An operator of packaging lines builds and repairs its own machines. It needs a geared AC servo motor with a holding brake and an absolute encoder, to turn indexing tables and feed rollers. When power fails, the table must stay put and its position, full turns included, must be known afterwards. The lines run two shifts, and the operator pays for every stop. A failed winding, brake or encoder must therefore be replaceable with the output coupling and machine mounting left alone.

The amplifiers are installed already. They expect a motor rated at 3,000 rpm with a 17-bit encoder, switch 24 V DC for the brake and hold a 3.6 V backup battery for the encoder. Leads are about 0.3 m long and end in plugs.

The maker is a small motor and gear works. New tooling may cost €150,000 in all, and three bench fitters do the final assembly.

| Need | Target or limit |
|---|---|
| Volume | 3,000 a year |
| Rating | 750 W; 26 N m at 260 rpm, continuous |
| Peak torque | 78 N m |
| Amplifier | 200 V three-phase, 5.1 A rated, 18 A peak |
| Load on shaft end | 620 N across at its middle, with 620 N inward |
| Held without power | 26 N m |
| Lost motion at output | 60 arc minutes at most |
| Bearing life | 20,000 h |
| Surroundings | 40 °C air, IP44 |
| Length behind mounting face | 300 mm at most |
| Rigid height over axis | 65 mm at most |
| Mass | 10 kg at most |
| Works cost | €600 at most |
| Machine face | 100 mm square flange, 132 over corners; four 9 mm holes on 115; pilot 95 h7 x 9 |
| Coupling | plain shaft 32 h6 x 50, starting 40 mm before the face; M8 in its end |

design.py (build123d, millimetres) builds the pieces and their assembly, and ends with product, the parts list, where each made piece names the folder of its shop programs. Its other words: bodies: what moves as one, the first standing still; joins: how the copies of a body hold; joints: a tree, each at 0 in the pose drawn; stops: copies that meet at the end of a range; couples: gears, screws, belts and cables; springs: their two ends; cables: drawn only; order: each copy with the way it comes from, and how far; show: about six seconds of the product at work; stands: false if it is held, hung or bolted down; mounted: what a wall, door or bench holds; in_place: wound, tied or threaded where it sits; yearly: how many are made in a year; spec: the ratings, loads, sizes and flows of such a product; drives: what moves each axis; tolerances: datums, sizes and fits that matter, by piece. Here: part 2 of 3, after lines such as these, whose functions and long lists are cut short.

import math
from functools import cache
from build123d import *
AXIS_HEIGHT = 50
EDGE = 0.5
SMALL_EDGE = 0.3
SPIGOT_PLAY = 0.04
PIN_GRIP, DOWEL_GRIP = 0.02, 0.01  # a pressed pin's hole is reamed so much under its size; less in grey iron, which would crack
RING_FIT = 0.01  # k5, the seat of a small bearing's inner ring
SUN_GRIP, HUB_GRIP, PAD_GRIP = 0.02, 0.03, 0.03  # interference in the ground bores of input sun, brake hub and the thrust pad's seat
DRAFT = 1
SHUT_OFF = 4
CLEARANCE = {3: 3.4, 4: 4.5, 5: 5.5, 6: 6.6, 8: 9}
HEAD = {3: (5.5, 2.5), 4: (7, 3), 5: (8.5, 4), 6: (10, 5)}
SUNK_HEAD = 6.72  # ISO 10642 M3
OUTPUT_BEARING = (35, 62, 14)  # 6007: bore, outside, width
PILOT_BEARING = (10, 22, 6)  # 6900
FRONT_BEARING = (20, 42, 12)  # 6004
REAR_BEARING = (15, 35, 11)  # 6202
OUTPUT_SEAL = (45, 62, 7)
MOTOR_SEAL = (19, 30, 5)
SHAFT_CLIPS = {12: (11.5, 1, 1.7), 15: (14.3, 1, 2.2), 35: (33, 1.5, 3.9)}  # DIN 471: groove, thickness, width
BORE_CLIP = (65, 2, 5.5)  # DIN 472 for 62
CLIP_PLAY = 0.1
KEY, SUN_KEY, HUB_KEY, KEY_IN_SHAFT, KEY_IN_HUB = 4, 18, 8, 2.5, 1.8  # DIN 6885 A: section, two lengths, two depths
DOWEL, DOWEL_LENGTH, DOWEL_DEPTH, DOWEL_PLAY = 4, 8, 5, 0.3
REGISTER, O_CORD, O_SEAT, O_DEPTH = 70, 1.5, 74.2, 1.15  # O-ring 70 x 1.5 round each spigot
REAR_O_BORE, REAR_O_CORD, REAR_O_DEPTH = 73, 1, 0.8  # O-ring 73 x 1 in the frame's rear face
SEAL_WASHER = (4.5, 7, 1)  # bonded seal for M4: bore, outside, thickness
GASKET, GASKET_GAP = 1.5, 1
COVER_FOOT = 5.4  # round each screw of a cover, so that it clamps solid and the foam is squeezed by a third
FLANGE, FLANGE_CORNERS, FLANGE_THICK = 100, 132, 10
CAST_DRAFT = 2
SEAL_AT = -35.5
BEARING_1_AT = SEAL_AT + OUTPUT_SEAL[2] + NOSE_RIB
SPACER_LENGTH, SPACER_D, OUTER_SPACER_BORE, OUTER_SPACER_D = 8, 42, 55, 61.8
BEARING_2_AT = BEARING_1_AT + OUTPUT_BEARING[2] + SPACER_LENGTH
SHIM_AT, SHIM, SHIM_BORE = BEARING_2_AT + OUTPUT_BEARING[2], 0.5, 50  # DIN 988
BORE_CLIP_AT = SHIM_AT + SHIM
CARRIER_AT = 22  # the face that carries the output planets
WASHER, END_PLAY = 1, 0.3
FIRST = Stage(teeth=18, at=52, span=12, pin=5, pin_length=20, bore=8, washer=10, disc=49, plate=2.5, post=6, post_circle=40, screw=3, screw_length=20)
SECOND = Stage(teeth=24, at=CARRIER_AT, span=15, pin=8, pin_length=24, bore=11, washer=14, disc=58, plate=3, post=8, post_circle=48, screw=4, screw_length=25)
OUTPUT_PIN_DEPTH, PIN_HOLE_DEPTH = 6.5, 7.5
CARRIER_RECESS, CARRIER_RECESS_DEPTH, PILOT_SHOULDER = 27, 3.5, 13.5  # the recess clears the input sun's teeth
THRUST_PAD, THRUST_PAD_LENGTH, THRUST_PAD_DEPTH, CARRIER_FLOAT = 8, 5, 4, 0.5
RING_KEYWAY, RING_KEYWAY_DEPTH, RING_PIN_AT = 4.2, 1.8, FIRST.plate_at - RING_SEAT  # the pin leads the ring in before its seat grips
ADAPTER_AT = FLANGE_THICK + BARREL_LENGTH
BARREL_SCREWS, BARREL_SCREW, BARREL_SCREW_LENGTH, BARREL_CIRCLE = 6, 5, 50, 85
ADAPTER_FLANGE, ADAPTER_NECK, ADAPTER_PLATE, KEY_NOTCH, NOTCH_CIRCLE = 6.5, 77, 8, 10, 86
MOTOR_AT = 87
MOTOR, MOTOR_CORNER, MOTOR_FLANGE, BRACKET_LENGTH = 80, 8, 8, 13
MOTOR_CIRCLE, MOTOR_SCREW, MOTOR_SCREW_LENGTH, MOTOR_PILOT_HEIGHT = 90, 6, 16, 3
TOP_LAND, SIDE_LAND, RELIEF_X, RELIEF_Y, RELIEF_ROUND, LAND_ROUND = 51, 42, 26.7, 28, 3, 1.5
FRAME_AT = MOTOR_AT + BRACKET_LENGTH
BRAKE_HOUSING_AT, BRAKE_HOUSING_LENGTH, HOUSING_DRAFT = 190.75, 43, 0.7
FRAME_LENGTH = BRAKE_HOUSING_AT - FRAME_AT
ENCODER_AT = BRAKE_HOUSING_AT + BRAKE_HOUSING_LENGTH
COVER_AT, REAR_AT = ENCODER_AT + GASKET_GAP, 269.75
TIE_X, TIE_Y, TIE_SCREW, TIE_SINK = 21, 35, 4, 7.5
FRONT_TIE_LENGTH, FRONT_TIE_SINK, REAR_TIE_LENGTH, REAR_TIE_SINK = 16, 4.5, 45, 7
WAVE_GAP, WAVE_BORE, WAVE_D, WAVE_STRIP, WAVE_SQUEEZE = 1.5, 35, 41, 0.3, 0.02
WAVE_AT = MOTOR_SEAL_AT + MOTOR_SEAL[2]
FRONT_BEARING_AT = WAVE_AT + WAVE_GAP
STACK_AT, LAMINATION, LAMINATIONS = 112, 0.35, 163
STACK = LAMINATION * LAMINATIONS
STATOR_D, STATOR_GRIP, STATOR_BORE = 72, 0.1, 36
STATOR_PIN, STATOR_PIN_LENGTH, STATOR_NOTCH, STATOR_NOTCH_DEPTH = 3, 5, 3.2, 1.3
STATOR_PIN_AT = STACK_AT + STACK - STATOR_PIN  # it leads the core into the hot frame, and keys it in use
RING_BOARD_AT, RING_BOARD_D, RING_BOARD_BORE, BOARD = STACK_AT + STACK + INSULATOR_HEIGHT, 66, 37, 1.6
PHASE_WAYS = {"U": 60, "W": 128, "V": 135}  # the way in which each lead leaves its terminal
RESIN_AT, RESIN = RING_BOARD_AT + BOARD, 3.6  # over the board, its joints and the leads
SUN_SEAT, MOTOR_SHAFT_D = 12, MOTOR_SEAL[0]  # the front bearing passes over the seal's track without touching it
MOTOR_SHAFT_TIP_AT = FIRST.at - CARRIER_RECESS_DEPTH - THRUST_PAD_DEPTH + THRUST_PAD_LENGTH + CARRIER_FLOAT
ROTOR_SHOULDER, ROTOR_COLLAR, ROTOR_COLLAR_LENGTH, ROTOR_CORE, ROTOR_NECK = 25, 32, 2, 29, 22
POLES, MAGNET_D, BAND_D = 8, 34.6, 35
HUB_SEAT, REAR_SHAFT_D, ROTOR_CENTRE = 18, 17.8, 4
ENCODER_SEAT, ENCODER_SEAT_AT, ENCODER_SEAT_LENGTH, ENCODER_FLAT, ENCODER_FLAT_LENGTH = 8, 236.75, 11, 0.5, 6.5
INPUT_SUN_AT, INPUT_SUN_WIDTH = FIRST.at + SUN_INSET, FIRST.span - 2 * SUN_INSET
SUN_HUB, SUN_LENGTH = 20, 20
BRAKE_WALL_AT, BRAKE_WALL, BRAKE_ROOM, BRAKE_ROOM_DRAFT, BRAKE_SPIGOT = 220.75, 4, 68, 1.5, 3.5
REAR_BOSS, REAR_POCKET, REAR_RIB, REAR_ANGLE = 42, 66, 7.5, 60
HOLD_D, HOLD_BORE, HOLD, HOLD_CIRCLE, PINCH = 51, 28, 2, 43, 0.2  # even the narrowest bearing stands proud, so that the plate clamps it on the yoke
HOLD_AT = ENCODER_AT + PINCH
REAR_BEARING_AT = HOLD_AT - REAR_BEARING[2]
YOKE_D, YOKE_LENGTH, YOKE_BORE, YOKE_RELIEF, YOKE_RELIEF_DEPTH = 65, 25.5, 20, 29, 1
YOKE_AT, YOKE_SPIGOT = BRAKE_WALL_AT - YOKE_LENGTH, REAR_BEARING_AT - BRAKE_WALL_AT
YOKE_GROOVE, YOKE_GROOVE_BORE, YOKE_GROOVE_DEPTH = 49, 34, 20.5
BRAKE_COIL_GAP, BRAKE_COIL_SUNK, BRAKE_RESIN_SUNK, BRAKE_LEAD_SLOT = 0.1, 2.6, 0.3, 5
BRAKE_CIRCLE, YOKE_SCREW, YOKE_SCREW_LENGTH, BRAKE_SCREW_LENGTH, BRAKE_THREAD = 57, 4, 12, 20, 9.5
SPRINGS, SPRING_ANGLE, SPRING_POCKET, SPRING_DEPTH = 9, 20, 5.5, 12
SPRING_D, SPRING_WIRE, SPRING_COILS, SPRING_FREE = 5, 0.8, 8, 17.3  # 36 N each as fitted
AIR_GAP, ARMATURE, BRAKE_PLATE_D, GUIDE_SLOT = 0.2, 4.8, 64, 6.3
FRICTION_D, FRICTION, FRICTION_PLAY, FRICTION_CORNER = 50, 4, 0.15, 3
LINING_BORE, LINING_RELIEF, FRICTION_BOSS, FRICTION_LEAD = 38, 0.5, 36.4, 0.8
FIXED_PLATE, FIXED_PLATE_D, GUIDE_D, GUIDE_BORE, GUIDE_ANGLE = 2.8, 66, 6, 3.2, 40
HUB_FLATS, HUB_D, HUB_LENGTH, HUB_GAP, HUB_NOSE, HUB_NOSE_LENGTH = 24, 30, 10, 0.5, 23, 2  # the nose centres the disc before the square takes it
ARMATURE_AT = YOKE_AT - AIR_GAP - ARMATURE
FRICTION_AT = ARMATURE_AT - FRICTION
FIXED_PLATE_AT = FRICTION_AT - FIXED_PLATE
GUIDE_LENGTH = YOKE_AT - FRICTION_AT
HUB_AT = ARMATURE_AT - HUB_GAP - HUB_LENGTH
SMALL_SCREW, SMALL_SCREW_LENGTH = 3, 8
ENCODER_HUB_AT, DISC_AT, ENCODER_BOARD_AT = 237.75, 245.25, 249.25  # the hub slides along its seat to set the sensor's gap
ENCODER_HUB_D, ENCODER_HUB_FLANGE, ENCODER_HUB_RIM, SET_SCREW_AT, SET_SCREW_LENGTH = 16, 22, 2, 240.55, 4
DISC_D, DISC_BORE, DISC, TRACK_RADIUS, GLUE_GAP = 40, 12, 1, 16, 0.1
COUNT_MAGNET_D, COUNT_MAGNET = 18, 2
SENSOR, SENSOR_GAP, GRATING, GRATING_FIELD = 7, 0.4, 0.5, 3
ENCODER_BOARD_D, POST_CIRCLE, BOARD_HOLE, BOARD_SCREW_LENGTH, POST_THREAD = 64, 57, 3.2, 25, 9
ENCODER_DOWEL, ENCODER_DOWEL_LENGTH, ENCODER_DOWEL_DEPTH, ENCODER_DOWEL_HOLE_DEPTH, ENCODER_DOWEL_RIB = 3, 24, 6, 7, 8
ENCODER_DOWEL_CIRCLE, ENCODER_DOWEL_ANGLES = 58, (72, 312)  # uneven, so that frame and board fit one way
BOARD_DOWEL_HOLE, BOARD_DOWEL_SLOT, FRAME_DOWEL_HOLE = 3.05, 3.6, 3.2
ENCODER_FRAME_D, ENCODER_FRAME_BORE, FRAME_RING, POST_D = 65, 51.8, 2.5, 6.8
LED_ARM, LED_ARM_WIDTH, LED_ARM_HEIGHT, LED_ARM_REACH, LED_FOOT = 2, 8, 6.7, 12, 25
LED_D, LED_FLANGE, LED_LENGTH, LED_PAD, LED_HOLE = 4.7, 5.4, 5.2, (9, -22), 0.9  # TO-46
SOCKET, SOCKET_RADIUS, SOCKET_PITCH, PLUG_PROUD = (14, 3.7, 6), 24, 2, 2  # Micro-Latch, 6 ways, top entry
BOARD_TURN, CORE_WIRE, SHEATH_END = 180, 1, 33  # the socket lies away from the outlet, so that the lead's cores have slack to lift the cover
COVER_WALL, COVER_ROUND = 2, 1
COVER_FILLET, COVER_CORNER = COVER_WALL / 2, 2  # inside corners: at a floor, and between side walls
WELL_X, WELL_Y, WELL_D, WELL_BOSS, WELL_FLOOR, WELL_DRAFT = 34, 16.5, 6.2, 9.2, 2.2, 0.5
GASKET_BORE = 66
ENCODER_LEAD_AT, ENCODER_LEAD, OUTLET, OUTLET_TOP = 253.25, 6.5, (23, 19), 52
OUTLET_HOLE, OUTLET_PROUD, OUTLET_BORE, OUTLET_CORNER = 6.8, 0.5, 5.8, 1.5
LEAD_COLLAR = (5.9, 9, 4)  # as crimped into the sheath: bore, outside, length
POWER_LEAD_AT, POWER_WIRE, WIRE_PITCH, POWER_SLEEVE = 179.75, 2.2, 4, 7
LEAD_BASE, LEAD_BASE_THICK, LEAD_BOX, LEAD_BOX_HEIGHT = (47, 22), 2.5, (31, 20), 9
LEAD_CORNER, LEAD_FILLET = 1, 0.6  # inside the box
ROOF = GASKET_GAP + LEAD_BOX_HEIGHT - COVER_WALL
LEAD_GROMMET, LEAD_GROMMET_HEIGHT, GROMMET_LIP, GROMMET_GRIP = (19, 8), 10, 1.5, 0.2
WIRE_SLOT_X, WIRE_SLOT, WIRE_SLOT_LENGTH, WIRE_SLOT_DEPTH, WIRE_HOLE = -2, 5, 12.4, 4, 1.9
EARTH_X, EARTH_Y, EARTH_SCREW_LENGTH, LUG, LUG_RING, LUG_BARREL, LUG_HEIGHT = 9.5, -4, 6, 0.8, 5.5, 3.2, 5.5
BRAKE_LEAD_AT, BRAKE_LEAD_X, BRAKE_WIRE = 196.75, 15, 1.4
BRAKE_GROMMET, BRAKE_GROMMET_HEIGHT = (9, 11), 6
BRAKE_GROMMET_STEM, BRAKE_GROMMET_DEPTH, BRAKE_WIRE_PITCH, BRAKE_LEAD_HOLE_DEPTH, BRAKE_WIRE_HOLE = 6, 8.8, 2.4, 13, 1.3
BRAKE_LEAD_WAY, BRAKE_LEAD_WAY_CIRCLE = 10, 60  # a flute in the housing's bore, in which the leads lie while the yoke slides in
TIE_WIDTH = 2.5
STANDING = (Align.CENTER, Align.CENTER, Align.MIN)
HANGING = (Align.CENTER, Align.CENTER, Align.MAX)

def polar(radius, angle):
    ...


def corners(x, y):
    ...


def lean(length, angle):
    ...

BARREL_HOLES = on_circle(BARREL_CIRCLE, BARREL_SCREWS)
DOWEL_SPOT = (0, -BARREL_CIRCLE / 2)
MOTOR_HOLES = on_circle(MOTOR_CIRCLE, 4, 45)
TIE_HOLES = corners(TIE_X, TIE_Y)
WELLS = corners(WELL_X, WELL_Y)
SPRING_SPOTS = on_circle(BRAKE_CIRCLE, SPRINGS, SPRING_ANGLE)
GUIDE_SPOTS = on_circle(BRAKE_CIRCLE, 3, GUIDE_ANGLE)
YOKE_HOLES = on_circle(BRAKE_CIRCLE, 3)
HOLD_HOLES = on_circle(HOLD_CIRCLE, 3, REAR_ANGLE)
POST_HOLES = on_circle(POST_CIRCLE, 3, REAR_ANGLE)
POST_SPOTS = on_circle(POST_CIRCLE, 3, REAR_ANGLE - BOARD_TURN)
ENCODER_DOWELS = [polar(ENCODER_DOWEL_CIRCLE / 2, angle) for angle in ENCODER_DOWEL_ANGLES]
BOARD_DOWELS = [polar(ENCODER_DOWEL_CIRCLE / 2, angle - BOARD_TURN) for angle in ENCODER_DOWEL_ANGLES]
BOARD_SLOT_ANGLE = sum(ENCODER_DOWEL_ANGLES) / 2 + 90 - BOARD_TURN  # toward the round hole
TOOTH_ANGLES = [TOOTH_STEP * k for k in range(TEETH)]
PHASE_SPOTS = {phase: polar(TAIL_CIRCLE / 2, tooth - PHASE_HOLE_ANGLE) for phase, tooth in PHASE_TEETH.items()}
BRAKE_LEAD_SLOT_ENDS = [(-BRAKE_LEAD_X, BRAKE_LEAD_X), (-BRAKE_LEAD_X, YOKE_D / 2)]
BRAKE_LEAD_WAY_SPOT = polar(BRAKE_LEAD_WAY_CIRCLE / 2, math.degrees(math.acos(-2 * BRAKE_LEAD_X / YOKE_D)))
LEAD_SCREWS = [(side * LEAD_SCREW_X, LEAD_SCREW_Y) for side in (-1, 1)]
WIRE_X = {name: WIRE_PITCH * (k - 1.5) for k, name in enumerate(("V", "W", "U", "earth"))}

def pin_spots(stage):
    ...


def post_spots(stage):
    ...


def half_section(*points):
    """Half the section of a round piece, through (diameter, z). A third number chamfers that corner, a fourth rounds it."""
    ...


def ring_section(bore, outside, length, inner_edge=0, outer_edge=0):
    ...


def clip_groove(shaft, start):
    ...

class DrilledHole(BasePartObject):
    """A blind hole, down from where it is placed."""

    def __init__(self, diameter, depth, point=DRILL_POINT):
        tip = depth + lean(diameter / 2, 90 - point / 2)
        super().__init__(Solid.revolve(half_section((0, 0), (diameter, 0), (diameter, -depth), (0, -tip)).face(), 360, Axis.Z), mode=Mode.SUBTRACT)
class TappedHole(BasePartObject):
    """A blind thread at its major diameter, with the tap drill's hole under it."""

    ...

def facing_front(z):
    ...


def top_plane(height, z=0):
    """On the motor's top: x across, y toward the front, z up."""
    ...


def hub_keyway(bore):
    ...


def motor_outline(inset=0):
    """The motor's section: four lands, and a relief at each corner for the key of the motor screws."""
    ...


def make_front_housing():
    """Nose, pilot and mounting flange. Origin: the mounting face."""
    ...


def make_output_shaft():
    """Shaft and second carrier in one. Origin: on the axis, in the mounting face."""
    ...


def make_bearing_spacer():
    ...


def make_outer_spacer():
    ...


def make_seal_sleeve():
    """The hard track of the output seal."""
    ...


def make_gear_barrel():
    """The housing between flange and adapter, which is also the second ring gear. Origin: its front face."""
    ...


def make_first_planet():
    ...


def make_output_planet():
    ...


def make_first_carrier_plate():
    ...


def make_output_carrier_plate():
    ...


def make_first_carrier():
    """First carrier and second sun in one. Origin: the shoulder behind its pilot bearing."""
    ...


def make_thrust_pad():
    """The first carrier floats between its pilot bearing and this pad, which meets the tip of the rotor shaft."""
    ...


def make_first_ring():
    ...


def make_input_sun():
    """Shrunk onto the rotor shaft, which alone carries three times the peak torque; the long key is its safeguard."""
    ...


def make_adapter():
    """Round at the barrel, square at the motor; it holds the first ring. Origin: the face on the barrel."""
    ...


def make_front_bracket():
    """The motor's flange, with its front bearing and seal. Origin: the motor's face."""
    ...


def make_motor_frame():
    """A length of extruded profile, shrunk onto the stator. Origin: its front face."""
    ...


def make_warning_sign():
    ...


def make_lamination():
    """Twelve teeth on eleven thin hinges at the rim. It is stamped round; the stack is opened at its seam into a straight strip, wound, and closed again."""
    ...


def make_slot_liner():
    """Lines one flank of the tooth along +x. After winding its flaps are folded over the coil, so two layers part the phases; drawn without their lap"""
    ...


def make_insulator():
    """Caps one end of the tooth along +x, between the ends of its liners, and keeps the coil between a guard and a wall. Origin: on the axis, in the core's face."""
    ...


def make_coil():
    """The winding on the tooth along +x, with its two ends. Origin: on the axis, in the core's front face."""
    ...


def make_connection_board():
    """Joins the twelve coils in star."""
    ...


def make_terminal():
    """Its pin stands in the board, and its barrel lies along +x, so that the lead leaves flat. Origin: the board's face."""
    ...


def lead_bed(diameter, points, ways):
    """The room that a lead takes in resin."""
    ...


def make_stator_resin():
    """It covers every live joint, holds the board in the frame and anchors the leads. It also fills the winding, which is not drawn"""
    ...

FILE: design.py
def rotor_steps():
    """The rotor shaft from its front end, as corners (diameter, z) from the motor's face."""
    sun, seal, front, hub, rear, end = ROTOR_SEATS
    sun_end, bearing_end, collar = INPUT_SUN_AT + SUN_LENGTH, FRONT_BEARING_AT + FRONT_BEARING[2], STACK_AT - ROTOR_COLLAR_LENGTH
    stations = [(sun, MOTOR_SHAFT_TIP_AT, EDGE), (sun, sun_end), (seal - 2, sun_end), (seal, sun_end + 3), (seal, WAVE_AT), (front, FRONT_BEARING_AT), (front, bearing_end),
                (ROTOR_SHOULDER, bearing_end, SMALL_EDGE), (ROTOR_SHOULDER, collar), (ROTOR_COLLAR, collar, SMALL_EDGE), (ROTOR_COLLAR, STACK_AT), (ROTOR_CORE, STACK_AT),
                (ROTOR_CORE, STACK_AT + STACK, EDGE), (ROTOR_NECK, STACK_AT + STACK), (ROTOR_NECK, HUB_AT, SMALL_EDGE), (hub, HUB_AT), (hub, HUB_AT + HUB_LENGTH),
                (REAR_SHAFT_D, HUB_AT + HUB_LENGTH + 1), (REAR_SHAFT_D, REAR_BEARING_AT, SMALL_EDGE), (rear, REAR_BEARING_AT), (rear, ENCODER_SEAT_AT, EDGE),
                (end, ENCODER_SEAT_AT), (end, ENCODER_SEAT_AT + ENCODER_SEAT_LENGTH, EDGE)]
    return [(d, station - MOTOR_AT, *edge) for d, station, *edge in stations]


ROTOR_SEATS = [SUN_SEAT + SUN_GRIP, MOTOR_SHAFT_D, FRONT_BEARING[0] + RING_FIT, HUB_SEAT + HUB_GRIP, REAR_BEARING[0] + RING_FIT, ENCODER_SEAT - RING_FIT]  # ground in one holding
ROTOR_GROOVES = [(SUN_SEAT, INPUT_SUN_AT - SHAFT_CLIPS[SUN_SEAT][1] - CLIP_PLAY), (REAR_BEARING[0], HOLD_AT)]
ROTOR_KEYS = [(SUN_SEAT, INPUT_SUN_AT + SUN_LENGTH / 2, SUN_KEY), (HUB_SEAT, HUB_AT + HUB_LENGTH / 2, HUB_KEY)]
ROTOR_SLOTS = [*[(*key, KEY_IN_SHAFT) for key in ROTOR_KEYS], (ENCODER_SEAT, SET_SCREW_AT, ENCODER_FLAT_LENGTH, ENCODER_FLAT)]  # both keyways and the encoder's flat lie in line


def make_rotor_shaft():
    """Its middle is the yoke of the magnet. Origin: on the axis, in the motor's face."""
    steps = rotor_steps()
    with BuildPart() as shaft:
        revolve(half_section((0, steps[0][1]), *steps, (0, steps[-1][1])))
        for seat, station in ROTOR_GROOVES:
            revolve(clip_groove(seat, station - MOTOR_AT), mode=Mode.SUBTRACT)
        for seat, station, length, depth in ROTOR_SLOTS:
            with BuildSketch(Plane.YZ.offset(seat / 2 - depth)), Locations((0, station - MOTOR_AT)):
                SlotOverall(length, KEY, rotation=90)
            extrude(amount=KEY, mode=Mode.SUBTRACT)
        with Locations((0, 0, steps[-1][1])):
            Cone(0, ROTOR_CENTRE / 2, ROTOR_CENTRE / 2, align=HANGING, mode=Mode.SUBTRACT)
    return shaft.part


def make_magnet():
    """One ring. It is bonded on unmagnetised, with beads of elastic adhesive that are cured at 140 C, so that the warm shaft never stretches it.
    A fixture that takes the sun's keyway then gives it its skewed poles."""
    with BuildPart() as magnet:
        revolve(ring_section(ROTOR_CORE + GLUE_GAP, MAGNET_D, STACK, inner_edge=EDGE))
    return magnet.part


# The brake
def brake_housing_body(stock=0):
    """The brake housing without its bore and holes. stock: what its casting has on the faces that are turned."""
    length, wall, front = BRAKE_HOUSING_LENGTH + stock, BRAKE_WALL_AT - BRAKE_HOUSING_AT, -BRAKE_SPIGOT - stock
    with BuildPart() as body:
        extrude(Plane.XY.offset(length) * motor_outline(), -length - stock, taper=HOUSING_DRAFT)
        revolve(half_section((0, front), (STATOR_D - SPIGOT_PLAY + 2 * stock, front, EDGE), (STATOR_D - SPIGOT_PLAY + 3 * stock, 0), (0, 0)))
        revolve(half_section((0, front), (BRAKE_ROOM, front), (BRAKE_ROOM - 2 * lean(wall + BRAKE_SPIGOT, BRAKE_ROOM_DRAFT), wall - stock), (0, wall - stock)), mode=Mode.SUBTRACT)
        with BuildSketch(Plane.XY.offset(length)) as pockets:
            Circle(REAR_POCKET / 2)
            Circle(REAR_BOSS / 2, mode=Mode.SUBTRACT)
            with PolarLocations(REAR_POCKET / 4, 3, REAR_ANGLE):
                Rectangle(REAR_POCKET / 2 + 2, REAR_RIB, mode=Mode.SUBTRACT)
            for angle in ENCODER_DOWEL_ANGLES:
                Rectangle(REAR_POCKET, ENCODER_DOWEL_RIB, rotation=angle, align=(Align.MIN, Align.CENTER), mode=Mode.SUBTRACT)
            fillet(pockets.vertices(), 1.5)
        extrude(amount=wall + BRAKE_WALL - length, taper=CAST_DRAFT, mode=Mode.SUBTRACT)
    return body.part


def make_brake_housing():
    """The motor's rear bracket: the brake lies before its wall, the rear bearing in it, the encoder behind. Origin: the face on the frame."""
    length, wall = BRAKE_HOUSING_LENGTH, BRAKE_WALL_AT - BRAKE_HOUSING_AT
    floor, seat = wall + BRAKE_WALL, REAR_BEARING[1]
    with BuildPart() as housing:
        add(brake_housing_body())
        revolve(half_section((0, wall), (seat + 2 * SMALL_EDGE, wall), (seat, wall + SMALL_EDGE), (seat, length - EDGE), (seat + 2 * EDGE, length), (0, length)), mode=Mode.SUBTRACT)
        with Locations((0, 0, length)):
            with Locations(*TIE_HOLES):
                CounterBoreHole(CLEARANCE[TIE_SCREW] / 2, TIE_SINK / 2, REAR_TIE_SINK)
            with Locations(*HOLD_HOLES, *WELLS):
                TappedHole(SMALL_SCREW)
            with Locations(*POST_HOLES):
                TappedHole(SMALL_SCREW, POST_THREAD)
            with Locations(*ENCODER_DOWELS):
                DrilledHole(ENCODER_DOWEL - PIN_GRIP, ENCODER_DOWEL_HOLE_DEPTH, 180)
        with Locations((0, 0, floor)), Locations(*YOKE_HOLES):
            DrilledHole(CLEARANCE[YOKE_SCREW], BRAKE_WALL)
        with BuildSketch(Plane.XY.offset(-BRAKE_SPIGOT)), Locations(BRAKE_LEAD_WAY_SPOT):
            Circle(BRAKE_LEAD_WAY / 2)
        extrude(amount=BRAKE_SPIGOT + BRAKE_LEAD_AT - BRAKE_HOUSING_AT, mode=Mode.SUBTRACT)
        with Locations(top_plane(MOTOR / 2)), Locations((-BRAKE_LEAD_X, BRAKE_HOUSING_AT - BRAKE_LEAD_AT)):
            DrilledHole(BRAKE_GROMMET_STEM, BRAKE_LEAD_HOLE_DEPTH)
    return housing.part


def brake_lead_slot():
    with BuildSketch() as slot:
        SlotArc(Edge.make_line(*BRAKE_LEAD_SLOT_ENDS), BRAKE_LEAD_SLOT)
    return slot.sketch


def make_brake_yoke():
    """The brake's magnet body. Its spigot centres it in the bearing's bore, and is the shoulder of the outer ring. Origin: the pole face."""
    spigot, end = REAR_BEARING[1] - SPIGOT_PLAY, YOKE_LENGTH + YOKE_SPIGOT
    with BuildPart() as yoke:
        revolve(half_section((YOKE_BORE, 0, SMALL_EDGE), (YOKE_D, 0, SMALL_EDGE), (YOKE_D, YOKE_LENGTH, 2 * EDGE), (spigot, YOKE_LENGTH), (spigot, end, EDGE),
                             (YOKE_RELIEF, end), (YOKE_RELIEF, end - YOKE_RELIEF_DEPTH), (YOKE_BORE, end - YOKE_RELIEF_DEPTH, SMALL_EDGE)))
        revolve(ring_section(YOKE_GROOVE_BORE, YOKE_GROOVE, YOKE_GROOVE_DEPTH), mode=Mode.SUBTRACT)
        extrude(brake_lead_slot(), BRAKE_COIL_SUNK, mode=Mode.SUBTRACT)
        with Locations(facing_front(0)):
            with Locations(*[(-x, y) for x, y in SPRING_SPOTS]):
                DrilledHole(SPRING_POCKET, SPRING_DEPTH, 180)
            with Locations(*[(-x, y) for x, y in GUIDE_SPOTS]):
                TappedHole(SMALL_SCREW, BRAKE_THREAD)
        with Locations((0, 0, YOKE_LENGTH)), Locations(*YOKE_HOLES):
            TappedHole(YOKE_SCREW)
    return yoke.part


def brake_lead(side):
    """A lead's way from the pole face: from its joint with the coil's wire, a quarter turn along the groove, and out through the slot."""
    radius, x = (YOKE_GROOVE + YOKE_GROOVE_BORE) / 4 + side * BRAKE_WIRE_PITCH / 2, -BRAKE_LEAD_X - side * BRAKE_WIRE_PITCH / 2
    spots = [*(polar(radius, angle) for angle in range(225, 149, -15)), *((x, y) for y in (18, 23, 28, MOTOR / 2 - BRAKE_GROMMET_DEPTH))]
    return [Vector(*spot, BRAKE_LEAD_AT - YOKE_AT) for spot in spots], (Vector(polar(1, 135)), Vector(0, 1))


def make_brake_resin():
    """It pots the coil, and anchors 45 mm of each lead in the yoke, so that no pull reaches the coil's wire. Origin: the pole face."""
    with BuildPart() as resin:
        with BuildSketch(Plane.XY.offset(BRAKE_RESIN_SUNK)):
            Circle(YOKE_GROOVE / 2)
            Circle(YOKE_GROOVE_BORE / 2, mode=Mode.SUBTRACT)
            add(brake_lead_slot())
            Circle(YOKE_D / 2 - SMALL_EDGE, mode=Mode.INTERSECT)
        extrude(amount=BRAKE_COIL_SUNK - BRAKE_RESIN_SUNK)
        for side in (-1, 1):
            add(lead_bed(BRAKE_WIRE + 0.1, *brake_lead(side)), mode=Mode.SUBTRACT)
    return resin.part


def make_armature():
    """Its three slots slide on the brake's spacers and take the torque."""
    with BuildPart() as armature:
        with BuildSketch():
            Circle(BRAKE_PLATE_D / 2)
            Circle(YOKE_BORE / 2, mode=Mode.SUBTRACT)
            with PolarLocations(BRAKE_CIRCLE / 2 + GUIDE_SLOT / 2, 3, GUIDE_ANGLE):
                SlotCenterToCenter(GUIDE_SLOT, GUIDE_SLOT, mode=Mode.SUBTRACT)
        extrude(amount=ARMATURE)
    return armature.part


def make_pierced_plate(outside, bore, thickness, holes):
    with BuildPart() as plate:
        with BuildSketch():
            Circle(outside / 2)
            Circle(bore / 2, mode=Mode.SUBTRACT)
        extrude(amount=thickness)
        with Locations(*holes):
            Hole(CLEARANCE[SMALL_SCREW] / 2)
    return plate.part


def make_fixed_plate():
    with BuildPart() as plate:
        add(make_pierced_plate(FIXED_PLATE_D, LINING_BORE, FIXED_PLATE, GUIDE_SPOTS))
        with Locations(*GUIDE_SPOTS):
            Cone(SUNK_HEAD / 2, 0, SUNK_HEAD / 2, align=STANDING, mode=Mode.SUBTRACT)
    return plate.part


def make_hold_down_plate():
    return make_pierced_plate(HOLD_D, HOLD_BORE, HOLD, HOLD_HOLES)


def make_friction_disc(stock=0):
    """It rubs on its outer ring only; its boss reaches into the fixed plate. stock: what it has as moulded on the faces that are turned. Origin: the face on the armature."""
    length, square = FRICTION + FIXED_PLATE, HUB_FLATS + FRICTION_PLAY
    with BuildPart() as disc:
        revolve(half_section((0, LINING_RELIEF), (LINING_BORE - 2 * LINING_RELIEF, LINING_RELIEF), (LINING_BORE + 2 * stock, -stock), (FRICTION_D, -stock),
                             (FRICTION_D - 2 * lean(FRICTION + 2 * stock, DRAFT), FRICTION + stock), (FRICTION_BOSS + 2 * stock, FRICTION + stock), (FRICTION_BOSS + stock, length), (0, length)))
        with BuildSketch():
            RectangleRounded(square, square, FRICTION_CORNER, rotation=45)
        extrude(amount=length, taper=-DRAFT / 2, mode=Mode.SUBTRACT)
        chamfer(disc.faces().sort_by(Axis.Z)[-1].inner_wires()[0].edges(), FRICTION_LEAD)
    return disc.part


def make_brake_hub():
    with BuildPart() as hub:
        revolve(half_section((HUB_SEAT, 0, EDGE), (HUB_D, 0, EDGE), (HUB_D, HUB_LENGTH - HUB_NOSE_LENGTH), (HUB_NOSE, HUB_LENGTH), (HUB_SEAT, HUB_LENGTH, EDGE)))
        with BuildSketch():
            Rectangle(HUB_FLATS, HUB_FLATS, rotation=45)
        extrude(amount=HUB_LENGTH, mode=Mode.INTERSECT)
        extrude(hub_keyway(HUB_SEAT), HUB_LENGTH, mode=Mode.SUBTRACT)
    return hub.part


def make_ring(bore, outside, length):
    with BuildPart() as ring:
        revolve(ring_section(bore, outside, length))
    return ring.part


def make_brake_spacer():
    """Its length sets the air gap; its ends are ground."""
    return make_ring(GUIDE_BORE, GUIDE_D, GUIDE_LENGTH)


def make_brake_spring():
    return make_ring(SPRING_D - 2 * SPRING_WIRE, SPRING_D, SPRING_DEPTH + AIR_GAP)


# The encoder
def make_encoder_hub():
    """Its set screw bears on the shaft's flat, which clocks the code to the rotor's poles. Origin: its front face."""
    disc = DISC_AT - ENCODER_HUB_AT
    top = disc + DISC + COUNT_MAGNET
    with BuildPart() as hub:
        revolve(half_section((ENCODER_SEAT, 0, EDGE), (ENCODER_HUB_D, 0, SMALL_EDGE), (ENCODER_HUB_D, disc - ENCODER_HUB_RIM), (ENCODER_HUB_FLANGE, disc - ENCODER_HUB_RIM), (ENCODER_HUB_FLANGE, disc),
                             (DISC_BORE - 2 * GLUE_GAP, disc), (DISC_BORE - 2 * GLUE_GAP, top, SMALL_EDGE), (ENCODER_SEAT, top)))
        with BuildSketch(Plane.YZ), Locations((0, SET_SCREW_AT - ENCODER_HUB_AT)):
            Circle(SMALL_SCREW / 2)
        extrude(amount=ENCODER_HUB_D / 2, mode=Mode.SUBTRACT)
    return hub.part


def under_led_arm():
    with BuildPart() as room:
        with BuildSketch(Plane.XY.offset(FRAME_RING)):
            Rectangle(LED_ARM_WIDTH + 1, 2 * LED_FOOT)
        extrude(amount=LED_ARM_HEIGHT - FRAME_RING, taper=SHUT_OFF)
    return room.part


def make_encoder_frame():
    """A ring round the hold-down plate, with an arm that holds the LED before the disc. Its three posts stand on the housing's ribs, and the board's screws pass through them."""
    height, bore = ENCODER_BOARD_AT - ENCODER_AT, ENCODER_FRAME_BORE
    with BuildPart() as frame:
        revolve(half_section((bore, 0), (ENCODER_FRAME_D, 0), (ENCODER_FRAME_D - 2 * lean(FRAME_RING, DRAFT), FRAME_RING), (bore, FRAME_RING)))
        with BuildSketch(Plane.XY.offset(FRAME_RING)), Locations(*POST_SPOTS):
            Circle(POST_D / 2)
        extrude(amount=height - FRAME_RING, taper=DRAFT)
        with BuildSketch(Plane.XY.offset(FRAME_RING)), Locations((0, -LED_ARM_REACH)):
            Rectangle(LED_ARM_WIDTH, LED_FOOT + FRAME_RING - LED_ARM_REACH, align=(Align.CENTER, Align.MAX))
        extrude(amount=LED_ARM_HEIGHT + LED_ARM - FRAME_RING, taper=DRAFT)
        add(under_led_arm(), mode=Mode.SUBTRACT)
        with Locations((0, -TRACK_RADIUS)):
            Hole((LED_D + 0.1) / 2)
        with Locations(*BOARD_DOWELS):
            Hole(FRAME_DOWEL_HOLE / 2)
        with BuildSketch(), Locations(*POST_SPOTS):
            Circle(CLEARANCE[SMALL_SCREW] / 2 + lean(height, DRAFT / 2))
        extrude(amount=height, taper=DRAFT / 2, mode=Mode.SUBTRACT)
    return frame.part


def make_encoder_board():
    """Two dowels of the bearing's housing set it to the axis: one in a round hole beside the sensor, one in a slot."""
    with BuildPart() as board:
        Cylinder(ENCODER_BOARD_D / 2, BOARD, align=STANDING)
        with Locations(*POST_SPOTS):
            Hole(BOARD_HOLE / 2)
        with Locations(*[(side * LED_PAD[0], LED_PAD[1]) for side in (-1, 1)]):
            Hole(LED_HOLE / 2)
        with BuildSketch():
            with Locations(BOARD_DOWELS[0]):
                Circle(BOARD_DOWEL_HOLE / 2)
            with Locations(BOARD_DOWELS[1]):
                SlotOverall(BOARD_DOWEL_SLOT, BOARD_DOWEL_HOLE, rotation=BOARD_SLOT_ANGLE)
        extrude(amount=BOARD, mode=Mode.SUBTRACT)
    return board.part


def cover_room():
    """The inside of the encoder cover: one wall in from the outline, less the corners that hold the screws."""
    reach, depth = (MOTOR / 2 - WELL_BOSS) / 2, REAR_AT - COVER_AT - COVER_WALL
    beside_wells = [*corners(MOTOR / 2 - COVER_WALL, WELL_Y - WELL_BOSS / 2), *corners(WELL_X - WELL_BOSS / 2, (SIDE_LAND / 2 + RELIEF_Y) / 2)]
    with BuildPart() as room:
        with BuildSketch():
            add(motor_outline(COVER_WALL))
            with Locations(*corners(WELL_X + reach, WELL_Y + reach)):
                RectangleRounded(MOTOR / 2, MOTOR / 2, WELL_BOSS / 2, mode=Mode.SUBTRACT)
        extrude(amount=depth, taper=DRAFT)
        fillet([room.edges().sort_by_distance((*spot, depth / 2))[0] for spot in beside_wells], COVER_CORNER)
        fillet(room.faces().sort_by(Axis.Z)[-1].edges(), COVER_FILLET)
    return room.part


def outlet_plane(height):
    return top_plane(height, ENCODER_LEAD_AT - COVER_AT)


def outlet_pocket():
    with BuildPart() as pocket:
        with BuildSketch(outlet_plane(OUTLET_TOP)):
            RectangleRounded(*(side - 2 * COVER_WALL for side in OUTLET), OUTLET_CORNER)
        extrude(amount=MOTOR / 2 - OUTLET_TOP, taper=DRAFT)
        fillet(pocket.faces().sort_by(Axis.Y)[0].edges(), COVER_FILLET)
    return pocket.part


def make_encoder_cover():
    """Origin: its rim."""
    length = REAR_AT - COVER_AT
    with BuildPart() as cover:
        extrude(motor_outline(), length, taper=DRAFT)
        fillet(cover.faces().sort_by(Axis.Z)[-1].edges(), COVER_ROUND / 2)
        with BuildSketch(outlet_plane(MOTOR / 2 - 1)):
            RectangleRounded(*OUTLET, COVER_WALL)
        extrude(amount=OUTLET_TOP - MOTOR / 2 + 1, taper=DRAFT)
        fillet(next(face for face in cover.faces() if face.inner_wires()).inner_wires()[0].edges(), COVER_FILLET)
        add(cover_room(), mode=Mode.SUBTRACT)
        add(outlet_pocket(), mode=Mode.SUBTRACT)
        with Locations(outlet_plane(MOTOR / 2)):
            Cylinder(OUTLET_HOLE / 2, 2 * COVER_WALL, align=HANGING, mode=Mode.SUBTRACT)
        with BuildSketch(Plane.XY.offset(WELL_FLOOR)), Locations(*WELLS):
            Circle(WELL_D / 2)
        extrude(amount=length, taper=-WELL_DRAFT, mode=Mode.SUBTRACT)
        fillet(cover.faces().filter_by(Plane.XY).group_by(Axis.Z)[1].edges(), SMALL_EDGE)
        with Locations(*WELLS):
            Cylinder(COVER_FOOT / 2, GASKET_GAP, align=HANGING)
        fillet(cover.faces().filter_by(Plane.XY).group_by(Axis.Z)[1].edges().filter_by(GeomType.CIRCLE).filter_by(lambda edge: edge.is_closed), EDGE)
        with Locations(*WELLS):
            Hole(CLEARANCE[SMALL_SCREW] / 2)
    return cover.part


def make_cover_gasket():
    with BuildPart() as gasket:
        with BuildSketch():
            add(motor_outline(-0.3))
            Circle(GASKET_BORE / 2, mode=Mode.SUBTRACT)
            with Locations(*WELLS):
                Circle(COVER_FOOT / 2, mode=Mode.SUBTRACT)
        extrude(amount=GASKET)
    return gasket.part


# The leads' outlets. These pieces are built with z up and y toward the rear.
def make_encoder_grommet():
    """Fills the cover's outlet and seals the lead; a pull goes from the lead's collar into the wall under it. Origin: the outlet's floor."""
    height = OUTLET_TOP - MOTOR / 2 + OUTLET_PROUD
    with BuildPart() as grommet:
        with BuildSketch(Plane.XY.offset(height)):
            RectangleRounded(*(side - 2 * COVER_WALL + 2 * GROMMET_GRIP for side in OUTLET), OUTLET_CORNER + GROMMET_GRIP)
        extrude(amount=-height, taper=DRAFT)
        fillet(grommet.faces().sort_by(Axis.Z)[0].edges(), COVER_FILLET + GROMMET_GRIP)
        Hole(OUTLET_BORE / 2)
    return grommet.part


def lead_room():
    with BuildSketch() as room:
        RectangleRounded(*(side - 2 * COVER_WALL for side in LEAD_BOX), LEAD_CORNER)
    return room.sketch


def lead_hollow():
    with BuildPart() as hollow:
        extrude(lead_room(), LEAD_BOX_HEIGHT - COVER_WALL, taper=DRAFT)
        fillet(hollow.faces().sort_by(Axis.Z)[-1].edges(), LEAD_FILLET)
    return hollow.part


def lead_base():
    with BuildSketch() as base:
        RectangleRounded(*LEAD_BASE, 2)
        add(lead_room(), mode=Mode.SUBTRACT)
    return base.sketch


def make_lead_cover():
    with BuildPart() as cover:
        with BuildSketch():
            RectangleRounded(*LEAD_BOX, COVER_WALL)
        extrude(amount=LEAD_BOX_HEIGHT, taper=DRAFT)
        fillet(cover.faces().sort_by(Axis.Z)[-1].edges(), COVER_ROUND)
        extrude(lead_base(), LEAD_BASE_THICK)
        add(lead_hollow(), mode=Mode.SUBTRACT)
        with BuildSketch():
            RectangleRounded(*LEAD_GROMMET, 1.5)
        extrude(amount=LEAD_BOX_HEIGHT, mode=Mode.SUBTRACT)
        with Locations(*LEAD_SCREWS):
            Cylinder(COVER_FOOT / 2, GASKET_GAP, align=HANGING)
            Hole(CLEARANCE[SMALL_SCREW] / 2)
    return cover.part


def make_lead_gasket():
    with BuildPart() as gasket:
        with BuildSketch():
            add(lead_base())
            with Locations(*LEAD_SCREWS):
                Circle(COVER_FOOT / 2, mode=Mode.SUBTRACT)
        extrude(amount=GASKET)
    return gasket.part

def make_lead_grommet():
    """Grips the four power wires; its stem lines the frame's slot. Origin: where its lip lies under the cover's roof."""
    with BuildPart() as grommet:
        with BuildSketch():
            RectangleRounded(*(side + GROMMET_GRIP for side in LEAD_GROMMET), 1.5)
        extrude(amount=LEAD_GROMMET_HEIGHT, taper=DRAFT)
        with BuildSketch():
            RectangleRounded(*(side + 2 * GROMMET_LIP for side in LEAD_GROMMET), 2)
        extrude(amount=-GROMMET_LIP)
        with BuildSketch(), Locations((WIRE_SLOT_X, 0)):
            SlotOverall(WIRE_SLOT_LENGTH, WIRE_SLOT)
        extrude(amount=-ROOF - WIRE_SLOT_DEPTH, taper=DRAFT / 2)
        with Locations(*[(x, 0) for x in WIRE_X.values()]):
            Hole(WIRE_HOLE / 2)
    return grommet.part


def make_brake_grommet():
    """Origin: the face on the brake housing."""
    stem = BRAKE_GROMMET_STEM + 2 * GROMMET_GRIP
    with BuildPart() as grommet:
        with BuildSketch():
            RectangleRounded(*BRAKE_GROMMET, 1.5)
        extrude(amount=BRAKE_GROMMET_HEIGHT, taper=CAST_DRAFT)
        revolve(half_section((0, 0), (stem, 0), (stem, -BRAKE_GROMMET_DEPTH, EDGE), (0, -BRAKE_GROMMET_DEPTH)))
        with GridLocations(BRAKE_WIRE_PITCH, 0, 2, 1):
            Hole(BRAKE_WIRE_HOLE / 2)
    return grommet.part


# Bought parts
@cache
def make_cap_screw(size, length):
    head, key = HEAD[size]
    with BuildPart() as screw:
        revolve(half_section((0, -length), (size, -length, 0.12 * size), (size, 0), (head, 0), (head, size, 0.1 * size), (0, size)))
        with BuildSketch(Plane.XY.offset(size)):
            RegularPolygon(key / 2, 6, major_radius=False)
        extrude(amount=-0.55 * size, mode=Mode.SUBTRACT)
    return screw.part


def make_sunk_screw(size, length):
    with BuildPart() as screw:
        revolve(half_section((0, -length), (size, -length, 0.1 * size), (size, (size - SUNK_HEAD) / 2), (SUNK_HEAD, 0), (0, 0)))
        with BuildSketch():
            RegularPolygon(size / 3, 6, major_radius=False)
        extrude(amount=-0.4 * size, mode=Mode.SUBTRACT)
    return screw.part


def make_set_screw(size, length):
    with BuildPart() as screw:
        revolve(half_section((0, -length), (size, -length, 0.12 * size), (size, 0), (0, 0)))
        with BuildSketch():
            RegularPolygon(size / 4, 6, major_radius=False)
        extrude(amount=-0.5 * size, mode=Mode.SUBTRACT)
    return screw.part


@cache
def make_pin(diameter, length):
    with BuildPart() as pin:
        revolve(half_section((0, 0), (diameter, 0, diameter / 10), (diameter, length, diameter / 10), (0, length)))
    return pin.part


def race(bore, outside):
    return bore + 0.32 * (outside - bore)


def raceway(bore, outside, width, play=0):
    land = race(bore, outside) + play
    bottom = land - 0.1 * (outside - bore)
    return [(land, 0.3 * width + play / 4), (bottom, 0.4 * width + play / 4), (bottom, 0.6 * width - play / 4), (land, 0.7 * width - play / 4)]


def make_inner_ring(bore, outside, width):
    with BuildPart() as ring:
        revolve(half_section((bore, 0, bore / 35), (race(bore, outside), 0), *raceway(bore, outside, width), (race(bore, outside), width), (bore, width, bore / 35)))
    return ring.part


def make_outer_ring(bore, outside, width):
    """With the balls and both seals, which lie a little under the faces."""
    inner, land = race(bore, outside) + 0.1, outside - 0.32 * (outside - bore)
    with BuildPart() as ring:
        revolve(half_section((inner, 0.3), (land, 0.3), (land, 0), (outside, 0, bore / 35), (outside, width, bore / 35), (land, width), (land, width - 0.3), (inner, width - 0.3),
                             *reversed(raceway(bore, outside, width, 0.1))))
    return ring.part


def make_lip_seal(shaft, outside, width):
    """The lip points to +z, toward the grease."""
    with BuildPart() as seal:
        revolve(half_section((shaft + 0.6, 0), (shaft + 3, 0), (shaft + 3.4, 0.3), (outside - 3.4, 0.3), (outside - 3, 0), (outside, 0, EDGE), (outside, width, EDGE), (outside - 2.4, width),
                             (outside - 2.4, 1.5), (shaft + 3.4, 1.5), (shaft + 3.4, width - 1), (shaft + 1, width - 1), (shaft - 0.2, width - 1.8), (shaft + 0.6, width - 3)))
    return seal.part


def make_o_ring(bore, cord):
    with BuildPart() as ring:
        Torus((bore + cord) / 2, cord / 2)
    return ring.part


def make_shaft_clip(shaft):
    groove, thickness, width = SHAFT_CLIPS[shaft]
    lug = 0.55 * width + 0.6
    with BuildPart() as clip:
        with BuildSketch():
            with Locations((-width / 5, 0)):
                Circle(groove / 2 + 0.8 * width)
            with Locations(*[(groove / 2 + 0.7 * lug, side * (lug + 0.3)) for side in (-1, 1)]):
                Circle(lug)
                Circle(0.4 * lug, mode=Mode.SUBTRACT)
            Circle(groove / 2, mode=Mode.SUBTRACT)
            Rectangle(shaft, 1, align=(Align.MIN, Align.CENTER), mode=Mode.SUBTRACT)
        extrude(amount=thickness)
    return clip.part


def make_bore_clip():
    groove, thickness, width = BORE_CLIP
    with BuildPart() as clip:
        with BuildSketch():
            Circle(groove / 2)
            with Locations((width / 5, 0)):
                Circle(groove / 2 - 0.8 * width, mode=Mode.SUBTRACT)
            with Locations(*[polar(groove / 2 - 4, side * 18) for side in (-1, 1)]):
                Circle(3.3)
                Circle(1.5, mode=Mode.SUBTRACT)
            Rectangle(groove, 11, align=(Align.MIN, Align.CENTER), mode=Mode.SUBTRACT)
        extrude(amount=thickness)
    return clip.part


def make_wave_washer():
    low, high = -WAVE_SQUEEZE, WAVE_GAP - WAVE_STRIP + WAVE_SQUEEZE
    reach = (WAVE_D + WAVE_BORE) / 4
    crests = [(k * reach, low if k % 2 else high) for k in range(-2, 3)]
    with BuildPart() as washer:
        with BuildSketch(Plane.XZ):
            with BuildLine():
                for lift in (0, WAVE_STRIP):
                    Spline(*[(x, z + lift) for x, z in crests], tangents=[(1, 0), (1, 0)])
                for x, z in (crests[0], crests[-1]):
                    Line((x, z), (x, z + WAVE_STRIP))
            make_face()
        extrude(amount=WAVE_D, both=True)
        with BuildSketch():
            Circle(WAVE_D / 2)
            Circle(WAVE_BORE / 2, mode=Mode.SUBTRACT)
        extrude(amount=2 * WAVE_GAP, both=True, mode=Mode.INTERSECT)
    return washer.part


def make_key(length):
    with BuildPart() as key:
        with BuildSketch(Plane.YZ):
            SlotOverall(length, KEY, rotation=90)
        extrude(amount=KEY)
    return key.part


def make_led():
    with BuildPart() as led:
        revolve(half_section((0, 0), (LED_FLANGE, 0), (LED_FLANGE, 1), (LED_D, 1), (LED_D, LED_LENGTH, 0, 1), (0, LED_LENGTH)))
    return led.part


def make_photodiode_array():
    """The chip, with its fixed grating toward -z."""
    with BuildPart() as sensor:
        Box(SENSOR, SENSOR, ENCODER_BOARD_AT - DISC_AT - DISC - SENSOR_GAP - GRATING, align=HANGING)
        with BuildSketch(sensor.faces().sort_by(Axis.Z)[0]):
            Rectangle(GRATING_FIELD, GRATING_FIELD)
        extrude(amount=GRATING)
    return sensor.part


def make_board_socket():
    width, depth, height = SOCKET
    with BuildPart() as socket:
        Box(width, depth, height, align=STANDING)
        with Locations((0, 0, height)):
            Box(width - 1, depth - 1, height - 1.2, align=HANGING, mode=Mode.SUBTRACT)
    return socket.part


def make_board_plug():
    width, depth, height = SOCKET
    with BuildPart() as plug:
        with Locations((0, 0, height)):
            Box(width - 1, depth - 1, height - 1.2, align=HANGING)
            Box(width, depth, PLUG_PROUD, align=STANDING)
    return plug.part


def make_earth_lug():
    """A ring tongue whose barrel stands under the earth wire's hole in the grommet."""
    barrel = (WIRE_X["earth"] - EARTH_X, -EARTH_Y)
    with BuildPart() as lug:
        with BuildSketch():
            Circle(LUG_RING / 2)
            SlotCenterPoint((barrel[0] / 2, barrel[1] / 2), barrel, LUG_BARREL)
            Circle(BOARD_HOLE / 2, mode=Mode.SUBTRACT)
        extrude(amount=LUG)
        with Locations(barrel):
            Cylinder(LUG_BARREL / 2, LUG_HEIGHT, align=STANDING)
    return lug.part


def make_plug(hood, nose, columns, rows, pitch):
    """A lead's plug along z, from where the lead enters its hood."""
    width, height, length = hood
    with BuildPart() as plug:
        for z, grow in ((0, 0.6), (length / 4, 1), (length, 1)):
            with BuildSketch(Plane.XY.offset(z)):
                RectangleRounded(width * grow, height * grow, 4)
        loft(ruled=True)
        with BuildSketch(Plane.XY.offset(length)):
            RectangleRounded(*nose[:2], 0.8)
        extrude(amount=nose[2] / 2)
        with BuildSketch(Plane.XY.offset(length + nose[2] / 2)), GridLocations(pitch, pitch, columns, rows):
            Rectangle(pitch - 0.6, pitch - 0.6)
            Circle(1, mode=Mode.SUBTRACT)
        extrude(amount=nose[2] / 2)
        with Locations((0, nose[1] / 2, length)):
            Box(4, 1.5, nose[2] / 4, align=(Align.CENTER, Align.MIN, Align.MIN))
            with Locations((0, 1.5, 0)):
                Box(4, 1.2, 0.8 * nose[2], align=(Align.CENTER, Align.MIN, Align.MIN))
    return plug.part


def make_cable_tie(bore):
    with BuildPart() as tie:
        with BuildSketch():
            Circle(bore / 2 + 1)
            with Locations((bore / 2 + 2.5, 0)):
                Rectangle(4.5, 4.5)
            Circle(bore / 2, mode=Mode.SUBTRACT)
        extrude(amount=TIE_WIDTH / 2, both=True)
    return tie.part


# Places
def at(station, spot=(0, 0), turn=0, flip=False):
    """A place on the drive: station along the axis, spot across it. flip turns the piece to face the other way."""
    return Plane(origin=(0, station, AXIS_HEIGHT), x_dir=(-1, 0, 0), z_dir=(0, 1, 0)).location * Location((*spot, 0), (0, 0, turn)) * Location((0, 0, 0), (0, 180 * flip, 0))


def point(station, spot=(0, 0)):
    return list(at(station, spot).position)


def in_encoder(station, spot=(0, 0)):
    """A place on the encoder's frame or board."""
    return at(station, turn=BOARD_TURN) * Location((*spot, 0))


def on_top(x, station, height):
    return Location((x, station, AXIS_HEIGHT + MOTOR / 2 + height))


def along(start, toward):
    way = (Vector(toward) - Vector(start)).normalized()
    return Plane(origin=start, x_dir=Vector(0, 0, 1).cross(way), z_dir=way).location


TOP = AXIS_HEIGHT + MOTOR / 2
BRAKE_TOP = -lean(ENCODER_AT - BRAKE_LEAD_AT, HOUSING_DRAFT)
COLLAR_TOP = -COVER_WALL - lean(ENCODER_LEAD_AT - COVER_AT + LEAD_COLLAR[1] / 2, DRAFT)  # against the cover's wall
POWER_PATH = [(-3, 207.25, 127), (-20, 228.25, 122), (-28, 235.25, 116.5), (-40, 242.25, 105), (-60, 247.25, 75), (-73, 228.25, 45), (-78, 197.25, 23), (-74, 169.25, 9)]
POWER_PLUG_TOWARD = (-58, 95.25, 9)
BRAKE_PATH = [(9, 197.25, 114), (1, 199.25, 131), (-11, 213.25, 131), (-21.5, 225.25, 126), (-31.5, 233.75, 119.5), (-42, 242.25, 110), (-58, 249.25, 91), (-72, 241.25, 64), (-73, 216.25, 36), (-73.5, 197.25, 23), (-67, 183.25, 17), (-71, 169.75, 10)]
ENCODER_PATH = [(-7, 253.25, 116), (-23, 248.25, 127), (-40, 235.25, 130), (-49, 209.25, 126), (-45, 187.25, 118), (-30, 170.25, 110), (-3, 158.25, 106), (22, 158.25, 100), (46, 175.25, 86), (70, 197.25, 64), (88, 208.25, 46), (104, 209.25, 32.3)]
ENCODER_PLUG_TOWARD = (150, 192.25, 3.8)
OUTLET_WAY = (SHEATH_END, MOTOR / 2, OUTLET_TOP)  # heights over the axis
CORE_LOOP = [(-13, 263.25, -12), (-19, 262.25, 2), (-8, 258.25, 19)]  # from the axis

if __name__ == "__main__":
    small_screw, dowel, o_ring, seal_washer = make_cap_screw(SMALL_SCREW, SMALL_SCREW_LENGTH), make_pin(DOWEL, DOWEL_LENGTH), make_o_ring(REGISTER, O_CORD), make_ring(*SEAL_WASHER)
    sun_key, hub_key = (at(station, (seat / 2 - KEY_IN_SHAFT, 0)) for seat, station, _ in ROTOR_KEYS)
    output_inner, output_outer = make_inner_ring(*OUTPUT_BEARING), make_outer_ring(*OUTPUT_BEARING)
    first_planet, output_planet = make_first_planet(), make_output_planet()
    first_cage, output_cage = (make_ring(stage.pin, stage.bore, stage.width) for stage in (FIRST, SECOND))
    first_washer, output_washer = (make_ring(stage.pin + 0.1, stage.washer, WASHER) for stage in (FIRST, SECOND))
    first_post, output_post = (make_ring(stage.screw + 0.2, stage.post, stage.span) for stage in (FIRST, SECOND))
    lamination, liner, insulator, coil, terminal = make_lamination(), make_slot_liner(), make_insulator(), make_coil(), make_terminal()
    brake_spring, brake_spacer, brake_screw = make_brake_spring(), make_brake_spacer(), make_sunk_screw(SMALL_SCREW, BRAKE_SCREW_LENGTH)
    brake_coil = make_ring(YOKE_GROOVE_BORE + BRAKE_COIL_GAP, YOKE_GROOVE - BRAKE_COIL_GAP, YOKE_GROOVE_DEPTH - BRAKE_COIL_SUNK)
    ring_pin = at(RING_PIN_AT, (0, -ADAPTER_NECK / 2)) * Rot(-90, 0, 0)
    earth, cable_tie = (EARTH_X, POWER_LEAD_AT + EARTH_Y), make_cable_tie(POWER_SLEEVE + 2 * BRAKE_WIRE)

    assembly = Compound(children=[
        at(0) * make_front_housing(),  # Front housing-1
        at(0) * make_output_shaft(),  # Output shaft-1
        *[at(station) * output_inner for station in (BEARING_1_AT, BEARING_2_AT)],  # Output bearing inner
        *[at(station) * output_outer for station in (BEARING_1_AT, BEARING_2_AT)],  # Output bearing outer
        at(BEARING_2_AT - SPACER_LENGTH) * make_bearing_spacer(),  # Bearing spacer-1
        at(BEARING_2_AT - SPACER_LENGTH) * make_outer_spacer(),  # Outer spacer-1
        at(SHIM_AT) * make_ring(SHIM_BORE, OUTPUT_BEARING[1] - 0.2, SHIM),  # Bearing shim-1
        at(BORE_CLIP_AT, turn=90) * make_bore_clip(),  # Housing circlip-1
        at(SEAL_AT) * make_seal_sleeve(),  # Seal sleeve-1
        at(SEAL_AT - SHAFT_CLIPS[OUTPUT_BEARING[0]][1], turn=5) * make_shaft_clip(OUTPUT_BEARING[0]),  # Output circlip-1
        at(SEAL_AT) * make_lip_seal(*OUTPUT_SEAL),  # Output seal-1
        *[at(SECOND.at - OUTPUT_PIN_DEPTH, spot) * make_pin(SECOND.pin, SECOND.pin_length) for spot in pin_spots(SECOND)],  # Output planet pin
        *[at(station, spot) * output_washer for station in (SECOND.at, SECOND.plate_at - WASHER) for spot in pin_spots(SECOND)],  # Output thrust washer
        *[at(SECOND.planet_at, spot) * output_cage for spot in pin_spots(SECOND)],  # Output needle bearing
        *[at(SECOND.planet_at, spot, 180 / SECOND.teeth) * output_planet for spot in pin_spots(SECOND)],  # Output planet
        *[at(SECOND.at, spot) * output_post for spot in post_spots(SECOND)],  # Output carrier spacer
        at(SECOND.plate_at) * make_output_carrier_plate(),  # Output carrier plate-1
        *[at(SECOND.plate_at + SECOND.plate, spot) * make_cap_screw(SECOND.screw, SECOND.screw_length) for spot in post_spots(SECOND)],  # Output carrier screw, thread lock
        at(CARRIER_AT - PILOT_BEARING[2]) * make_outer_ring(*PILOT_BEARING),  # Pilot bearing outer-1
        at(CARRIER_AT - PILOT_BEARING[2]) * make_inner_ring(*PILOT_BEARING),  # Pilot bearing inner-1
        at(FLANGE_THICK) * make_gear_barrel(),  # Gear barrel-1
        *[at(station) * o_ring for station in (FLANGE_THICK + O_DEPTH / 2, ADAPTER_AT - O_DEPTH / 2, MOTOR_AT - O_DEPTH / 2, FRAME_AT + O_DEPTH / 2)],  # O-ring
        *[at(station - DOWEL_LENGTH / 2, DOWEL_SPOT) * dowel for station in (FLANGE_THICK, ADAPTER_AT)],  # Dowel
        at(CARRIER_AT) * make_first_carrier(),  # First carrier-1
        at(FIRST.at - CARRIER_RECESS_DEPTH - THRUST_PAD_DEPTH) * make_thrust_pad(),  # Thrust pad-1
        *[at(FIRST.plate_at + FIRST.plate - FIRST.pin_length, spot) * make_pin(FIRST.pin, FIRST.pin_length) for spot in pin_spots(FIRST)],  # First planet pin
        *[at(station, spot) * first_washer for station in (FIRST.at, FIRST.plate_at - WASHER) for spot in pin_spots(FIRST)],  # First thrust washer
        *[at(FIRST.planet_at, spot) * first_cage for spot in pin_spots(FIRST)],  # First needle bearing
        *[at(FIRST.planet_at, spot, 180 / FIRST.teeth) * first_planet for spot in pin_spots(FIRST)],  # First planet
        *[at(FIRST.at, spot) * first_post for spot in post_spots(FIRST)],  # First carrier spacer
        at(FIRST.plate_at) * make_first_carrier_plate(),  # First carrier plate-1
        *[at(FIRST.plate_at + FIRST.plate, spot) * make_cap_screw(FIRST.screw, FIRST.screw_length) for spot in post_spots(FIRST)],  # First carrier screw, thread lock
        at(ADAPTER_AT) * make_adapter(),  # Adapter-1
        at(FIRST.at) * make_first_ring(),  # First ring gear-1
        ring_pin * dowel,  # Dowel-3
        *[at(ADAPTER_AT + ADAPTER_FLANGE, spot) * make_cap_screw(BARREL_SCREW, BARREL_SCREW_LENGTH) for spot in BARREL_HOLES],  # Barrel screw
        *[at(MOTOR_AT + MOTOR_FLANGE, spot) * make_cap_screw(MOTOR_SCREW, MOTOR_SCREW_LENGTH) for spot in MOTOR_HOLES],  # Motor screw
        at(MOTOR_AT) * make_front_bracket(),  # Front bracket-1
        at(WAVE_AT, flip=True) * make_lip_seal(*MOTOR_SEAL),  # Motor seal-1
        at(WAVE_AT) * make_wave_washer(),  # Wave washer-1
        at(FRONT_BEARING_AT) * make_outer_ring(*FRONT_BEARING),  # Front bearing outer-1
        at(FRONT_BEARING_AT) * make_inner_ring(*FRONT_BEARING),  # Front bearing inner-1
        *[at(MOTOR_AT + FRONT_TIE_SINK, spot, flip=True) * make_cap_screw(TIE_SCREW, FRONT_TIE_LENGTH) for spot in TIE_HOLES],  # Front tie screw
        at(FRAME_AT) * make_motor_frame(),  # Motor frame-1
        Plane(origin=(MOTOR / 2, FRAME_AT + FRAME_LENGTH / 2, AXIS_HEIGHT), x_dir=(0, 1, 0), z_dir=(1, 0, 0)).location * make_warning_sign(),  # Warning sign-1
        *[at(STACK_AT + k * LAMINATION) * lamination for k in range(LAMINATIONS)],  # Stator lamination
        at(STATOR_PIN_AT, (0, -MOTOR / 2)) * Rot(-90, 0, 0) * make_pin(STATOR_PIN, STATOR_PIN_LENGTH),  # Stator pin-1
        *[at(STACK_AT + STACK / 2, turn=angle) * Rot(over, 0, 0) * liner for over in (0, 180) for angle in TOOTH_ANGLES],  # Slot liner
        *[at(station, turn=angle) * Rot(over, 0, 0) * insulator for station, over in ((STACK_AT, 180), (STACK_AT + STACK, 0)) for angle in TOOTH_ANGLES],  # Insulator
        *[at(STACK_AT, turn=angle) * coil for angle in TOOTH_ANGLES],  # Stator coil
        at(RING_BOARD_AT) * make_connection_board(),  # Connection board-1
        *[at(RESIN_AT, spot, PHASE_WAYS[phase]) * terminal for phase, spot in PHASE_SPOTS.items()],  # Phase terminal
        at(RESIN_AT) * make_stator_resin(),  # Stator resin-1
        at(MOTOR_AT) * make_rotor_shaft(),  # Rotor shaft-1
        at(STACK_AT) * make_magnet(),  # Rotor magnet-1
        at(STACK_AT) * make_ring(MAGNET_D, BAND_D, STACK),  # Rotor band-1
        sun_key * make_key(SUN_KEY),  # Sun key-1
        hub_key * make_key(HUB_KEY),  # Hub key-1
        at(INPUT_SUN_AT) * make_input_sun(),  # Input sun gear-1
        at(INPUT_SUN_AT - SHAFT_CLIPS[SUN_SEAT][1], turn=180) * make_shaft_clip(SUN_SEAT),  # Sun circlip-1
        at(HUB_AT) * make_brake_hub(),  # Brake hub-1
        at(FRICTION_AT + FRICTION, flip=True) * make_friction_disc(),  # Friction disc-1
        at(FIXED_PLATE_AT) * make_fixed_plate(),  # Brake plate-1
        at(ARMATURE_AT) * make_armature(),  # Brake armature-1
        at(YOKE_AT) * make_brake_yoke(),  # Brake yoke-1
        at(YOKE_AT + BRAKE_COIL_SUNK) * brake_coil,  # Brake coil-1
        at(YOKE_AT) * make_brake_resin(),  # Brake resin-1
        *[at(YOKE_AT - AIR_GAP, spot) * brake_spring for spot in SPRING_SPOTS],  # Brake spring
        *[at(FRICTION_AT, spot) * brake_spacer for spot in GUIDE_SPOTS],  # Brake spacer
        *[at(FIXED_PLATE_AT, spot, flip=True) * brake_screw for spot in GUIDE_SPOTS],  # Brake screw, thread lock
        at(BRAKE_HOUSING_AT) * make_brake_housing(),  # Brake housing-1
        at(BRAKE_HOUSING_AT - REAR_O_DEPTH / 2) * make_o_ring(REAR_O_BORE, REAR_O_CORD),  # Rear O-ring-1
        *[at(BRAKE_WALL_AT + BRAKE_WALL, spot) * make_cap_screw(YOKE_SCREW, YOKE_SCREW_LENGTH) for spot in YOKE_HOLES],  # Yoke screw, thread lock
        *[at(ENCODER_AT - REAR_TIE_SINK, spot) * seal_washer for spot in TIE_HOLES],  # Sealing washer
